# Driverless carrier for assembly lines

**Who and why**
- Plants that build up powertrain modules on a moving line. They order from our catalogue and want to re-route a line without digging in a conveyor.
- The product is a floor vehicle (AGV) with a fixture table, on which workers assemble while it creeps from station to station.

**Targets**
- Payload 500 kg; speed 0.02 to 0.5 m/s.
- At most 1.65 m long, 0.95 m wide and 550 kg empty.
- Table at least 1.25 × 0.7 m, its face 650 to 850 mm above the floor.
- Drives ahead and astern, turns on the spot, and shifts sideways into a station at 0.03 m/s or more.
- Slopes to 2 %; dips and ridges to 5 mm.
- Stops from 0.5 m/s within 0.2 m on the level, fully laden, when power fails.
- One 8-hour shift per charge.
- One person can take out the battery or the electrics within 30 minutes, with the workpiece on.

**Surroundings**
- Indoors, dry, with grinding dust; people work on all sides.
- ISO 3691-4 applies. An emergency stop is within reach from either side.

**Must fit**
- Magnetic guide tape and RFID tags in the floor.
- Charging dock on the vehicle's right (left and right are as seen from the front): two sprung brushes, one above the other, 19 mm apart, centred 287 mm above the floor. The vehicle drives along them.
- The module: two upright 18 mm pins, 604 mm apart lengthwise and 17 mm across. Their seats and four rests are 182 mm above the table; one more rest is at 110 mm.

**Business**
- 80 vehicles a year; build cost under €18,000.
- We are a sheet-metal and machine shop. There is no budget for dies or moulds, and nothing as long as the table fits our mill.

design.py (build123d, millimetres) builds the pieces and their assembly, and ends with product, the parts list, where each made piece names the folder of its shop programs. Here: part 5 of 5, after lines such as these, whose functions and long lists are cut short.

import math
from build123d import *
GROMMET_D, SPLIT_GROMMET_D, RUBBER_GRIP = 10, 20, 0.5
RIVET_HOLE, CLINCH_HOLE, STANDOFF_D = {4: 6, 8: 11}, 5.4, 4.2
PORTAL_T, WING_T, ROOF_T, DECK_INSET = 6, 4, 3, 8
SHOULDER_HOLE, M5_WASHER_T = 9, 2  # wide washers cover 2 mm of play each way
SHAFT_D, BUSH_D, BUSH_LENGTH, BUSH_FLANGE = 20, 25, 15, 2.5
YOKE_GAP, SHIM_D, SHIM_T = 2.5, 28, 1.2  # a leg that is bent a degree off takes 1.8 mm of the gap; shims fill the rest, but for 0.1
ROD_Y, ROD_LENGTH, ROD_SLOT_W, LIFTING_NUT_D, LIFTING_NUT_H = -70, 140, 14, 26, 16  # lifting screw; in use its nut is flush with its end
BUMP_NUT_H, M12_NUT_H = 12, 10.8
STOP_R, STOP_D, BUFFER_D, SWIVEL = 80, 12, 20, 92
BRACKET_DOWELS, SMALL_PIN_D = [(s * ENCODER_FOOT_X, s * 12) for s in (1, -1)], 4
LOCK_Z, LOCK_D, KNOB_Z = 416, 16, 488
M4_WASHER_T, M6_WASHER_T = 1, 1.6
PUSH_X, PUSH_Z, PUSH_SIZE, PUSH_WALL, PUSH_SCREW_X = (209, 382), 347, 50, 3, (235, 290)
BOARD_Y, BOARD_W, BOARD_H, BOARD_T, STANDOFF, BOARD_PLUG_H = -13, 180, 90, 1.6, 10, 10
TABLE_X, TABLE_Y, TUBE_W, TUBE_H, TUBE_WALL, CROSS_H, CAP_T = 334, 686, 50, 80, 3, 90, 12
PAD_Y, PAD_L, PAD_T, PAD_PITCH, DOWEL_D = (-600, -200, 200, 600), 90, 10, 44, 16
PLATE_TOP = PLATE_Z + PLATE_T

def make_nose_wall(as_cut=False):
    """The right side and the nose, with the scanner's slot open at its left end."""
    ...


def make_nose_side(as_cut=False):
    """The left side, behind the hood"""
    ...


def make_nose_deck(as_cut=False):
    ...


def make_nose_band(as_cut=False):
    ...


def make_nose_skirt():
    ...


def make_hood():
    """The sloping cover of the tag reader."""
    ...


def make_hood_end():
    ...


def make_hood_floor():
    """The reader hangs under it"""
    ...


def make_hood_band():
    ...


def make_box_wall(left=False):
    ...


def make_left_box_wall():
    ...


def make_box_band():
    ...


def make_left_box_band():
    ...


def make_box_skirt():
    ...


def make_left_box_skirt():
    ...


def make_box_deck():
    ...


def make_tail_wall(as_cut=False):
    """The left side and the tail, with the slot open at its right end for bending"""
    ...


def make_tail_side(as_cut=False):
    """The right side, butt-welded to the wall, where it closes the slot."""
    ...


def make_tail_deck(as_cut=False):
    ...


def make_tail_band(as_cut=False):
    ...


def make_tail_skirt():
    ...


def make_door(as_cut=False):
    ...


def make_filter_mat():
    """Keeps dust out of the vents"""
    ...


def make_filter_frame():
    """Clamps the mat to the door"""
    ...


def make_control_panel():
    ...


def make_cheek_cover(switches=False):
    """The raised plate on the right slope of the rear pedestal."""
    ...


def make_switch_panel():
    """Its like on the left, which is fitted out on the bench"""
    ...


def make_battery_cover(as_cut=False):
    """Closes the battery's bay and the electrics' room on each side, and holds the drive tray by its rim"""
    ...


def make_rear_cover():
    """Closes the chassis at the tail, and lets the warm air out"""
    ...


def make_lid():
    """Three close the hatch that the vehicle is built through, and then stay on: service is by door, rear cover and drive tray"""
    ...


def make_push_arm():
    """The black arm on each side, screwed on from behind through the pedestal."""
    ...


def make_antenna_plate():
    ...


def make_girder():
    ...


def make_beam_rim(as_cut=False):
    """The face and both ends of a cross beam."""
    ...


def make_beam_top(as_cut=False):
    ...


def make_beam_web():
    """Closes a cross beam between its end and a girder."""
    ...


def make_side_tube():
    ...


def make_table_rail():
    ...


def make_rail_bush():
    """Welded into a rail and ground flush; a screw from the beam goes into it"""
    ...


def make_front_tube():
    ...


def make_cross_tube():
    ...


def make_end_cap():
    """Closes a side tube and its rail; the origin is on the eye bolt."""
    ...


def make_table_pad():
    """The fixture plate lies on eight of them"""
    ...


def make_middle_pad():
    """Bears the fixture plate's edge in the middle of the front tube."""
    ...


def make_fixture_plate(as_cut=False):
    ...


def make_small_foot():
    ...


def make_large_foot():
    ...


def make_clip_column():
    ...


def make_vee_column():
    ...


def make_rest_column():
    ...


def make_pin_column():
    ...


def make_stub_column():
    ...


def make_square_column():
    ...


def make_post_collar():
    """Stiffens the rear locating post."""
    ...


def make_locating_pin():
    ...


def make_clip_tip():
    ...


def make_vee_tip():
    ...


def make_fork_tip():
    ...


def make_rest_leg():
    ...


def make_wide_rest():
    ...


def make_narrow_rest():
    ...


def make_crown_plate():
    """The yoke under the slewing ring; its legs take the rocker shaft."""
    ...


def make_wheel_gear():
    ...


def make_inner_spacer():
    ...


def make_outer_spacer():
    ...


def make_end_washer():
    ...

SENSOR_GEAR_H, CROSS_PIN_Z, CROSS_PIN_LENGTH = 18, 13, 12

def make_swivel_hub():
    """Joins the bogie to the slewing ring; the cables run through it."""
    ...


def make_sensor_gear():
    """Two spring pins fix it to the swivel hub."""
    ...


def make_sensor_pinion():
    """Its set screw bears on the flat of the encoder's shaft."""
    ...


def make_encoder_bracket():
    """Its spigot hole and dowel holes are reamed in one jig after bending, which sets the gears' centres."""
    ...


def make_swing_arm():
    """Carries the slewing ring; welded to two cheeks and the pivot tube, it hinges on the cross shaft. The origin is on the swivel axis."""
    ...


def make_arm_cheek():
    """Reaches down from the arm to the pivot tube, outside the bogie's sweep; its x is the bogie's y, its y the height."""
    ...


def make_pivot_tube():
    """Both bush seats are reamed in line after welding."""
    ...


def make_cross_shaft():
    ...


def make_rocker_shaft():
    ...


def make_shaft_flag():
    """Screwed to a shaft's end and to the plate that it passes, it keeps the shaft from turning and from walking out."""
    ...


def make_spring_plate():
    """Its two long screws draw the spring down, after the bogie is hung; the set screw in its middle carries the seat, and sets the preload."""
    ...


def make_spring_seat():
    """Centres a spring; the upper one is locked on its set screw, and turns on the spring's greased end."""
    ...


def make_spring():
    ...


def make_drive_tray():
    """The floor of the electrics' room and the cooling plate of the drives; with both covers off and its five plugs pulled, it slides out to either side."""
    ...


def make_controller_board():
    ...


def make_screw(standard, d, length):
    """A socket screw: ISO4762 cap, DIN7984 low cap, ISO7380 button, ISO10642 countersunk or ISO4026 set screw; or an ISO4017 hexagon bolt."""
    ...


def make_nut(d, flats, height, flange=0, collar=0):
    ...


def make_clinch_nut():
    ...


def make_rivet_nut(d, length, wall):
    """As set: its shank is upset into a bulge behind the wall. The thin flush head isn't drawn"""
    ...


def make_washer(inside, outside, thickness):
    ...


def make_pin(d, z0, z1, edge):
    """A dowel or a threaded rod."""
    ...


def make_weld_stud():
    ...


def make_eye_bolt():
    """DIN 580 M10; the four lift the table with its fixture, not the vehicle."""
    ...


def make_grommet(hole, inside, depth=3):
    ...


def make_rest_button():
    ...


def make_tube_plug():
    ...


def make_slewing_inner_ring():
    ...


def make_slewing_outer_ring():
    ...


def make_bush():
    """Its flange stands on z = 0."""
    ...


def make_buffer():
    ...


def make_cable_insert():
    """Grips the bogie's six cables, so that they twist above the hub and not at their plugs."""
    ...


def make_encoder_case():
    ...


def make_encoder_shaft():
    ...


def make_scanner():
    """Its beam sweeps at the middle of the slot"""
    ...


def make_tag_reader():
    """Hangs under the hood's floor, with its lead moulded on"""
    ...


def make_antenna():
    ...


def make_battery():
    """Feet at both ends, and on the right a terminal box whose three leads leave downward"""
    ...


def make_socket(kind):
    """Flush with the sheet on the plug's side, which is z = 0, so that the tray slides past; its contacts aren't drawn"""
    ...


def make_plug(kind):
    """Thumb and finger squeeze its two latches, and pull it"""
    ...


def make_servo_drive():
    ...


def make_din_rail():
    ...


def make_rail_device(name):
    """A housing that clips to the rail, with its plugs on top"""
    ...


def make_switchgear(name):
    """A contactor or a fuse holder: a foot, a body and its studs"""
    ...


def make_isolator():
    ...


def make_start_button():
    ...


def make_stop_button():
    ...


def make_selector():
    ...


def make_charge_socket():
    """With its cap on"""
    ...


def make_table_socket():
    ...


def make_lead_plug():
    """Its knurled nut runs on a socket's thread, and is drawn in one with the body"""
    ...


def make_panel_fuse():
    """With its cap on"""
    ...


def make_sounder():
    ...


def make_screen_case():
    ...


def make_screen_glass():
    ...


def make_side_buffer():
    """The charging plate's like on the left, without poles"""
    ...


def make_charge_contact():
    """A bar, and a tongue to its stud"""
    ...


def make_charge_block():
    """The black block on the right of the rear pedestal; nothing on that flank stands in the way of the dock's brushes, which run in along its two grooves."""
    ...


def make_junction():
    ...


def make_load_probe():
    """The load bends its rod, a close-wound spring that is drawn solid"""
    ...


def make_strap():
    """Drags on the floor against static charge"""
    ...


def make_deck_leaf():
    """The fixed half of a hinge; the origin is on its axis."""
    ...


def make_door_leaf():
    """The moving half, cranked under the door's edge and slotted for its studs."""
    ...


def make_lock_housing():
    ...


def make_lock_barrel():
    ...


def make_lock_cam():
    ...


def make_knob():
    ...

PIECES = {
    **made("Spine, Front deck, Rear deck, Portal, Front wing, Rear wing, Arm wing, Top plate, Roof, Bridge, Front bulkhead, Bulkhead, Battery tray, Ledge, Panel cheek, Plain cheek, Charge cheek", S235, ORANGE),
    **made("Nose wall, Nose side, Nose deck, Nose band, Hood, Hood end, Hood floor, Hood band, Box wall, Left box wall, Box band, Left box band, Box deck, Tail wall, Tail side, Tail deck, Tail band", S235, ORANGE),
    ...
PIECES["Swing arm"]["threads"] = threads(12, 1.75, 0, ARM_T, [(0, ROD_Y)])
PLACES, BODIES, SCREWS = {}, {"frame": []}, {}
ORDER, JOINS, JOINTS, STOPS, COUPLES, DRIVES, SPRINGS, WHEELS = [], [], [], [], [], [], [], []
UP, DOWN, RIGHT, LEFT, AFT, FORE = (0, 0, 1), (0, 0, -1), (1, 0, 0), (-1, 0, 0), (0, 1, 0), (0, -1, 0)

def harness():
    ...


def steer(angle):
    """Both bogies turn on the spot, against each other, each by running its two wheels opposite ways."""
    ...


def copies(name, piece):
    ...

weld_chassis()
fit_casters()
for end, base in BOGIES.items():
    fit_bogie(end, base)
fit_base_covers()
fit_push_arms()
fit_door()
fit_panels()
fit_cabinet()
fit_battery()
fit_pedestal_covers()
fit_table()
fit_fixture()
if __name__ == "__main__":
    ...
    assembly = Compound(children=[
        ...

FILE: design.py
        *copies("Outer spacer", make_outer_spacer()),  # Outer spacer
        *copies("Inner spacer", make_inner_spacer()),  # Inner spacer
        *copies("Wheel gear", make_wheel_gear()),  # Wheel gear
        *copies("End washer", make_end_washer()),  # End washer
        *copies("Crown plate", make_crown_plate()),  # Crown plate
        *copies("Stop pin", make_pin(STOP_D, 0, 24, 1.2)),  # Stop pin
        *copies("Swivel hub", make_swivel_hub()),  # Swivel hub
        *copies("Cable insert", make_cable_insert()),  # Cable insert
        *copies("Slewing inner ring", make_slewing_inner_ring()),  # Slewing inner ring
        *copies("Slewing outer ring", make_slewing_outer_ring()),  # Slewing outer ring
        *copies("Shim", make_washer(SHAFT_D + 0.1, SHIM_D, SHIM_T)),  # Shim
        *copies("Rocker shaft", make_rocker_shaft()),  # Rocker shaft
        *copies("Shaft flag", make_shaft_flag()),  # Shaft flag
        *copies("Swing arm", make_swing_arm()),  # Swing arm
        *copies("Arm cheek", make_arm_cheek()),  # Arm cheek
        *copies("Pivot tube", make_pivot_tube()),  # Pivot tube
        *copies("Bracket dowel", make_pin(SMALL_PIN_D, 0, 12, 0.4)),  # Bracket dowel
        *copies("Buffer", make_buffer()),  # Buffer
        *copies("Spring seat", make_spring_seat()),  # Spring seat
        *copies("Bush", make_bush()),  # Bush
        *copies("Sensor gear", make_sensor_gear()),  # Sensor gear
        *copies("Spring pin", make_washer(2.4, SMALL_PIN_D + 0.06, CROSS_PIN_LENGTH)),  # Spring pin
        *copies("Encoder bracket", make_encoder_bracket()),  # Encoder bracket
        *copies("Encoder case", make_encoder_case()),  # Encoder case
        *copies("Encoder shaft", make_encoder_shaft()),  # Encoder shaft
        *copies("Sensor pinion", make_sensor_pinion()),  # Sensor pinion
        *copies("Lifting rod", make_pin(12, -ROD_LENGTH, 0, 0.6)),  # Lifting rod
        *copies("Nut M12", make_nut(12, 18, M12_NUT_H)),  # Nut M12
        *copies("Bump nut", make_nut(12, 18, BUMP_NUT_H, flange=LIFTING_NUT_D)),  # Bump nut
        *copies("Nut M8", make_nut(8, 13, 6.8)),  # Nut M8
        *copies("Spring", make_spring()),  # Spring
        *copies("Spring plate", make_spring_plate()),  # Spring plate
        *copies("Cross shaft", make_cross_shaft()),  # Cross shaft
        *copies("Lifting nut", make_nut(12, 18, LIFTING_NUT_H - 4, flange=LIFTING_NUT_D, collar=4)),  # Lifting nut
        *copies("Grommet", make_grommet(GROMMET_D, 6)),  # Grommet
        *copies("Split grommet", make_grommet(SPLIT_GROMMET_D, 6, PORTAL_T + 1)),  # Split grommet
        *copies("Hole plug", make_grommet(SPLIT_GROMMET_D, 0)),  # Hole plug
        *copies("Scanner", make_scanner()),  # Scanner
        *copies("Strap", make_strap()),  # Strap
        *copies("Nose wall", make_nose_wall()),  # Nose wall
        *copies("Nose side", make_nose_side()),  # Nose side
        *copies("Nose band", make_nose_band()),  # Nose band
        *copies("Hood floor", make_hood_floor()),  # Hood floor
        *copies("Hood end", make_hood_end()),  # Hood end
        *copies("Hood", make_hood()),  # Hood
        *copies("Hood band", make_hood_band()),  # Hood band
        *copies("Nose deck", make_nose_deck()),  # Nose deck
        *copies("Nose skirt", make_nose_skirt()),  # Nose skirt
        *copies("Flange nut", make_nut(5, 8, 5, flange=11.8)),  # Flange nut
        *copies("Tag reader", make_tag_reader()),  # Tag reader
        *copies("Box wall", make_box_wall()),  # Box wall
        *copies("Box band", make_box_band()),  # Box band
        *copies("Box deck", make_box_deck()),  # Box deck
        *copies("Box skirt", make_box_skirt()),  # Box skirt
        *copies("Left box wall", make_left_box_wall()),  # Left box wall
        *copies("Left box band", make_left_box_band()),  # Left box band
        *copies("Left box skirt", make_left_box_skirt()),  # Left box skirt
        *copies("Tail wall", make_tail_wall()),  # Tail wall
        *copies("Tail side", make_tail_side()),  # Tail side
        *copies("Tail band", make_tail_band()),  # Tail band
        *copies("Tail deck", make_tail_deck()),  # Tail deck
        *copies("Tail skirt", make_tail_skirt()),  # Tail skirt
        *copies("Antenna plate", make_antenna_plate()),  # Antenna plate
        *copies("Antenna", make_antenna()),  # Antenna
        *copies("Antenna nut", make_nut(12, 18, 6)),  # Antenna nut
        *copies("Wide washer M5", make_washer(5.3, 15, M5_WASHER_T)),  # Wide washer M5
        *copies("Push arm", make_push_arm()),  # Push arm
        *copies("Rivet nut M8", make_rivet_nut(8, 15, PUSH_WALL)),  # Rivet nut M8
        *copies("Tube plug", make_tube_plug()),  # Tube plug
        *copies("Door", make_door()),  # Door
        *copies("Weld stud", make_weld_stud()),  # Weld stud
        *copies("Lock housing", make_lock_housing()),  # Lock housing
        *copies("Lock barrel", make_lock_barrel()),  # Lock barrel
        *copies("Lock nut", make_nut(LOCK_D, 20, 3)),  # Lock nut
        *copies("Filter mat", make_filter_mat()),  # Filter mat
        *copies("Filter frame", make_filter_frame()),  # Filter frame
        *copies("Wide washer", make_washer(6.4, 18, M6_WASHER_T)),  # Wide washer
        *copies("Lock nut M4", make_nut(4, 7, 3.2, collar=1.8)),  # Lock nut M4
        *copies("Lock nut M6", make_nut(6, 10, 5.2, collar=1.8)),  # Lock nut M6
        *copies("Knob", make_knob()),  # Knob
        *copies("Deck leaf", make_deck_leaf()),  # Deck leaf
        *copies("Door leaf", make_door_leaf()),  # Door leaf
        *copies("Flange nut M4", make_nut(4, 7, 4.5, flange=10)),  # Flange nut M4
        *copies("Lock cam", make_lock_cam()),  # Lock cam
        *copies("Wide washer M4", make_washer(4.3, 12, M4_WASHER_T)),  # Wide washer M4
        *copies("Stop button", make_stop_button()),  # Stop button
        *copies("Button nut", make_nut(22, 27, 5)),  # Button nut
        *copies("Isolator", make_isolator()),  # Isolator
        *copies("Switch panel", make_switch_panel()),  # Switch panel
        *copies("Cheek cover", make_cheek_cover()),  # Cheek cover
        *copies("Release button", make_start_button()),  # Release button
        *copies("Charge socket", make_charge_socket()),  # Charge socket
        *copies("Side buffer", make_side_buffer()),  # Side buffer
        *copies("Charge block", make_charge_block()),  # Charge block
        *copies("Charge contact", make_charge_contact()),  # Charge contact
        *copies("Battery", make_battery()),  # Battery
        *copies("Control panel", make_control_panel()),  # Control panel
        *copies("Screen case", make_screen_case()),  # Screen case
        *copies("Screen glass", make_screen_glass()),  # Screen glass
        *copies("Start button", make_start_button()),  # Start button
        *copies("Selector", make_selector()),  # Selector
        *copies("Panel fuse", make_panel_fuse()),  # Panel fuse
        *copies("Tray socket", make_socket("Tray")),  # Tray socket
        *copies("Tray plug", make_plug("Tray")),  # Tray plug
        *copies("Battery socket", make_socket("Battery")),  # Battery socket
        *copies("Battery plug", make_plug("Battery")),  # Battery plug
        *copies("Lead socket", make_table_socket()),  # Lead socket
        *copies("Lead plug", make_lead_plug()),  # Lead plug
        *copies("Table socket", make_table_socket()),  # Table socket
        *copies("Drive tray", make_drive_tray()),  # Drive tray
        *copies("Clinch nut", make_clinch_nut()),  # Clinch nut
        *copies("DIN rail", make_din_rail()),  # DIN rail
        *copies("Safety controller", make_rail_device("Safety controller")),  # Safety controller
        *copies("Brake relay", make_rail_device("Brake relay")),  # Brake relay
        *copies("Radio", make_rail_device("Radio")),  # Radio
        *copies("Converter", make_rail_device("Converter")),  # Converter
        *copies("Terminal block", make_rail_device("Terminal block")),  # Terminal block
        *copies("Distributor", make_rail_device("Distributor")),  # Distributor
        *copies("Fuse terminal", make_rail_device("Fuse terminal")),  # Fuse terminal
        *copies("Precharge unit", make_rail_device("Precharge unit")),  # Precharge unit
        *copies("Servo drive", make_servo_drive()),  # Servo drive
        *copies("Fuse holder", make_switchgear("Fuse holder")),  # Fuse holder
        *copies("Contactor", make_switchgear("Contactor")),  # Contactor
        *copies("Charge contactor", make_switchgear("Charge contactor")),  # Charge contactor
        *copies("Standoff", make_washer(3, STANDOFF_D, STANDOFF)),  # Standoff
        *copies("Sounder", make_sounder()),  # Sounder
        *copies("Controller board", make_controller_board()),  # Controller board
        *copies("Battery cover", make_battery_cover()),  # Battery cover
        *copies("Rear cover", make_rear_cover()),  # Rear cover
        *copies("Lid", make_lid()),  # Lid
        *copies("Girder", make_girder()),  # Girder
        *copies("Beam rim", make_beam_rim()),  # Beam rim
        *copies("Beam web", make_beam_web()),  # Beam web
        *copies("Beam top", make_beam_top()),  # Beam top
        *copies("Front tube", make_front_tube()),  # Front tube
        *copies("Side tube", make_side_tube()),  # Side tube
        *copies("Cross tube", make_cross_tube()),  # Cross tube
        *copies("Table rail", make_table_rail()),  # Table rail
        *copies("Rail bush", make_rail_bush()),  # Rail bush
        *copies("End cap", make_end_cap()),  # End cap
        *copies("Table pad", make_table_pad()),  # Table pad
        *copies("Middle pad", make_middle_pad()),  # Middle pad
        *copies("Dowel", make_pin(DOWEL_D, 0, 30, 1.6)),  # Dowel
        *copies("Eye bolt", make_eye_bolt()),  # Eye bolt
        *copies("Rivet nut M4", make_rivet_nut(4, 10, TUBE_WALL)),  # Rivet nut M4
        *copies("Junction", make_junction()),  # Junction
        *copies("Fixture plate", make_fixture_plate()),  # Fixture plate
        *copies("Small foot", make_small_foot()),  # Small foot
        *copies("Clip column", make_clip_column()),  # Clip column
        *copies("Clip tip", make_clip_tip()),  # Clip tip
        *copies("Washer M6", make_washer(6.4, 12, M6_WASHER_T)),  # Washer M6
        *copies("Vee column", make_vee_column()),  # Vee column
        *copies("Vee tip", make_vee_tip()),  # Vee tip
        *copies("Rest column", make_rest_column()),  # Rest column
        *copies("Large foot", make_large_foot()),  # Large foot
        *copies("Pin column", make_pin_column()),  # Pin column
        *copies("Locating pin", make_locating_pin()),  # Locating pin
        *copies("Post collar", make_post_collar()),  # Post collar
        *copies("Stub column", make_stub_column()),  # Stub column
        *copies("Square column", make_square_column()),  # Square column
        *copies("Fork tip", make_fork_tip()),  # Fork tip
        *copies("Rest leg", make_rest_leg()),  # Rest leg
        *copies("Wide rest", make_wide_rest()),  # Wide rest
        *copies("Narrow rest", make_narrow_rest()),  # Narrow rest
        *copies("Load probe", make_load_probe()),  # Load probe
        *copies("Rest button", make_rest_button()),  # Rest button
        *copies("Countersunk screw M4x16", make_screw("ISO10642", 4, 16)),  # Countersunk screw M4x16
        *copies("Countersunk screw M8x120", make_screw("ISO10642", 8, 120)),  # Countersunk screw M8x120
        *copies("Countersunk screw M10x40", make_screw("ISO10642", 10, 40)),  # Countersunk screw M10x40
        *copies("Set screw M4x8", make_screw("ISO4026", 4, 8)),  # Set screw M4x8
        *copies("Set screw M8x40", make_screw("ISO4026", 8, 40)),  # Set screw M8x40
        *copies("Cap screw M3x6", make_screw("ISO4762", 3, 6)),  # Cap screw M3x6
        *copies("Cap screw M4x12", make_screw("ISO4762", 4, 12)),  # Cap screw M4x12
        *copies("Cap screw M4x30", make_screw("ISO4762", 4, 30)),  # Cap screw M4x30
        *copies("Cap screw M4x35", make_screw("ISO4762", 4, 35)),  # Cap screw M4x35
        *copies("Cap screw M5x10", make_screw("ISO4762", 5, 10)),  # Cap screw M5x10
        *copies("Cap screw M5x16", make_screw("ISO4762", 5, 16)),  # Cap screw M5x16
        *copies("Cap screw M5x20", make_screw("ISO4762", 5, 20)),  # Cap screw M5x20
        *copies("Cap screw M5x30", make_screw("ISO4762", 5, 30)),  # Cap screw M5x30
        *copies("Cap screw M6x12", make_screw("ISO4762", 6, 12)),  # Cap screw M6x12
        *copies("Cap screw M6x25", make_screw("ISO4762", 6, 25)),  # Cap screw M6x25
        *copies("Cap screw M6x60", make_screw("ISO4762", 6, 60)),  # Cap screw M6x60
        *copies("Low cap screw M8x16", make_screw("DIN7984", 8, 16)),  # Low cap screw M8x16
        *copies("Cap screw M8x20", make_screw("ISO4762", 8, 20)),  # Cap screw M8x20
        *copies("Cap screw M8x25", make_screw("ISO4762", 8, 25)),  # Cap screw M8x25
        *copies("Cap screw M8x35", make_screw("ISO4762", 8, 35)),  # Cap screw M8x35
        *copies("Hex screw M8x45", make_screw("ISO4017", 8, 45)),  # Hex screw M8x45
        *copies("Cap screw M10x16", make_screw("ISO4762", 10, 16)),  # Cap screw M10x16
        *copies("Button screw M3x6", make_screw("ISO7380", 3, 6)),  # Button screw M3x6
        *copies("Button screw M4x6", make_screw("ISO7380", 4, 6)),  # Button screw M4x6
        *copies("Button screw M4x8", make_screw("ISO7380", 4, 8)),  # Button screw M4x8
        *copies("Button screw M4x12", make_screw("ISO7380", 4, 12)),  # Button screw M4x12
        *copies("Button screw M4x30", make_screw("ISO7380", 4, 30)),  # Button screw M4x30
        *copies("Button screw M5x8", make_screw("ISO7380", 5, 8)),  # Button screw M5x8
        *copies("Button screw M5x10", make_screw("ISO7380", 5, 10)),  # Button screw M5x10
        *copies("Button screw M5x12", make_screw("ISO7380", 5, 12)),  # Button screw M5x12
        *copies("Button screw M5x16", make_screw("ISO7380", 5, 16)),  # Button screw M5x16
        *copies("Button screw M5x20", make_screw("ISO7380", 5, 20)),  # Button screw M5x20
        *copies("Button screw M6x10", make_screw("ISO7380", 6, 10)),  # Button screw M6x10
        *copies("Button screw M6x16", make_screw("ISO7380", 6, 16)),  # Button screw M6x16
    ])

    product = {
        "name": "Assembly line carrier AGV",
        "yearly": 80,
        "pieces": PIECES,
        "bodies": BODIES,
        "joins": JOINS,
        "joints": JOINTS,
        "stops": STOPS,
        "couples": COUPLES,
        "springs": SPRINGS,
        "drives": DRIVES,
        "rolls": {"along": FORE, "wheels": WHEELS},
        "tools": [{"on": "Fixture plate-1", "at": [0, 0, PLATE_TOP], "payload_kg": 500}],
        "carries": [{"on": [f"Rest column-{k}" for k in (1, 2, 3, 4)] + ["Pin column-1", "Pin column-2", "Stub column-1"], "newtons": 4900}],

        # 48 V, 60 Ah battery: plug, plus -> 50 A fuse -> isolator -> contactor 1 -> contactor 2 -> both drives (8 mm leads of 16 mm2, 6 mm leads of 6 mm2);
        #   minus -> terminal block -> both drives; 40 A at rated power. Neither pole is on the chassis. The plug is pulled with the isolator off.
        #   Contactor 1 closes first; the precharge unit, across contactor 2, fills the drives' capacitors through 22 ohms (2.4 A) before that one closes.
        # Charging at the dock, 30 A: both contacts -> two-pole charge contactor -> second 50 A fuse -> the battery's side of the main fuse, and the terminal block.
        #   The board closes it only at the dock's tag, so both contacts are dead elsewhere.
        # Charging by hand, 20 A: 30 A socket -> 25 A panel fuse -> behind the charge contactor, and so it charges a flat battery with everything switched off.
        # 24 V, 5 A (3.3 A used): isolator -> 6 A fuse terminal -> converter -> distributor, with a 2 A fuse each for safety controller (1 A with scanners and coils),
        #   controller board (0.9 A), each drive's logic (0.1 A) and the brakes (1.2 A: four of 7 W).
        # Brakes: distributor -> the brake relay's two contacts in series -> each drive's brake input, which its logic supply can't feed.
        # Each dual drive (2 x 30 A) feeds its bogie's two motors (10 A rated, limited to 9 A) and their 24 V brakes by the orange leads,
        #   and reads their encoders by the green ones; all pass through the swivel hub.
        # Controller board, 24 V 1.5 A: CAN and supply (violet) to four guide sensors, two angle encoders, tag reader and radio; CAN to the drives,
        #   the safety controller and the battery's gauge; RS-485 to the touch panel; inputs for start button, selector, load probe and the safety controller's state;
        #   outputs for sounder, lamp and charge contactor.
        # Safety controller (yellow), two channels: it reads both scanners, both stop buttons, the hand socket's pilot contact, each wheel's speed from the drives
        #   and both swivel angles by CANopen Safety, and picks the scanners' fields by speed, direction and angle.
        #   No field covers the flanks, so no point of them may move sideways faster than 0.05 m/s, in a crab or in a curve. By the larger swivel angle
        #   it allows 0.5 m/s up to 2.5 degrees, 0.2 m/s up to 7, 0.1 m/s up to 14, and 0.024 m/s beyond, or 0.035 m/s there while both bogies
        #   stand and run alike; more than that is a fault.
        #   A scanner trip is a ramped stop by the motors, watched for its rate, then torque off and brake relay open; the contactors stay shut.
        #   A stop button or a fault takes the torque off and opens the brake relay and contactors 1 and 2, whatever the drives do; the feedback contacts
        #   of all three come back in their coils' leads, and one that sticks bars the next start. Only the start button's second contact resets it.
        #   While the release button is held, the brake relay closes with the torque off, so that the vehicle can be pushed.
        #   A plug in the hand socket opens the pilot contact: the torque stays off and the brake relay open, for start and release button alike.
        "cables": harness(),
        "order": ORDER,
        "show": [
            {"move": {"roll": 700}, "seconds": 1.5},
            {"move": steer(50), "seconds": 0.8},
            {"move": steer(-50), "seconds": 1.4},
            {"move": steer(0), "seconds": 0.8},
            {"move": {"roll": 1400}, "seconds": 1.5}],
        "spec": {"grams": 460000, "volts": 48, "run_hours": 8},
    }
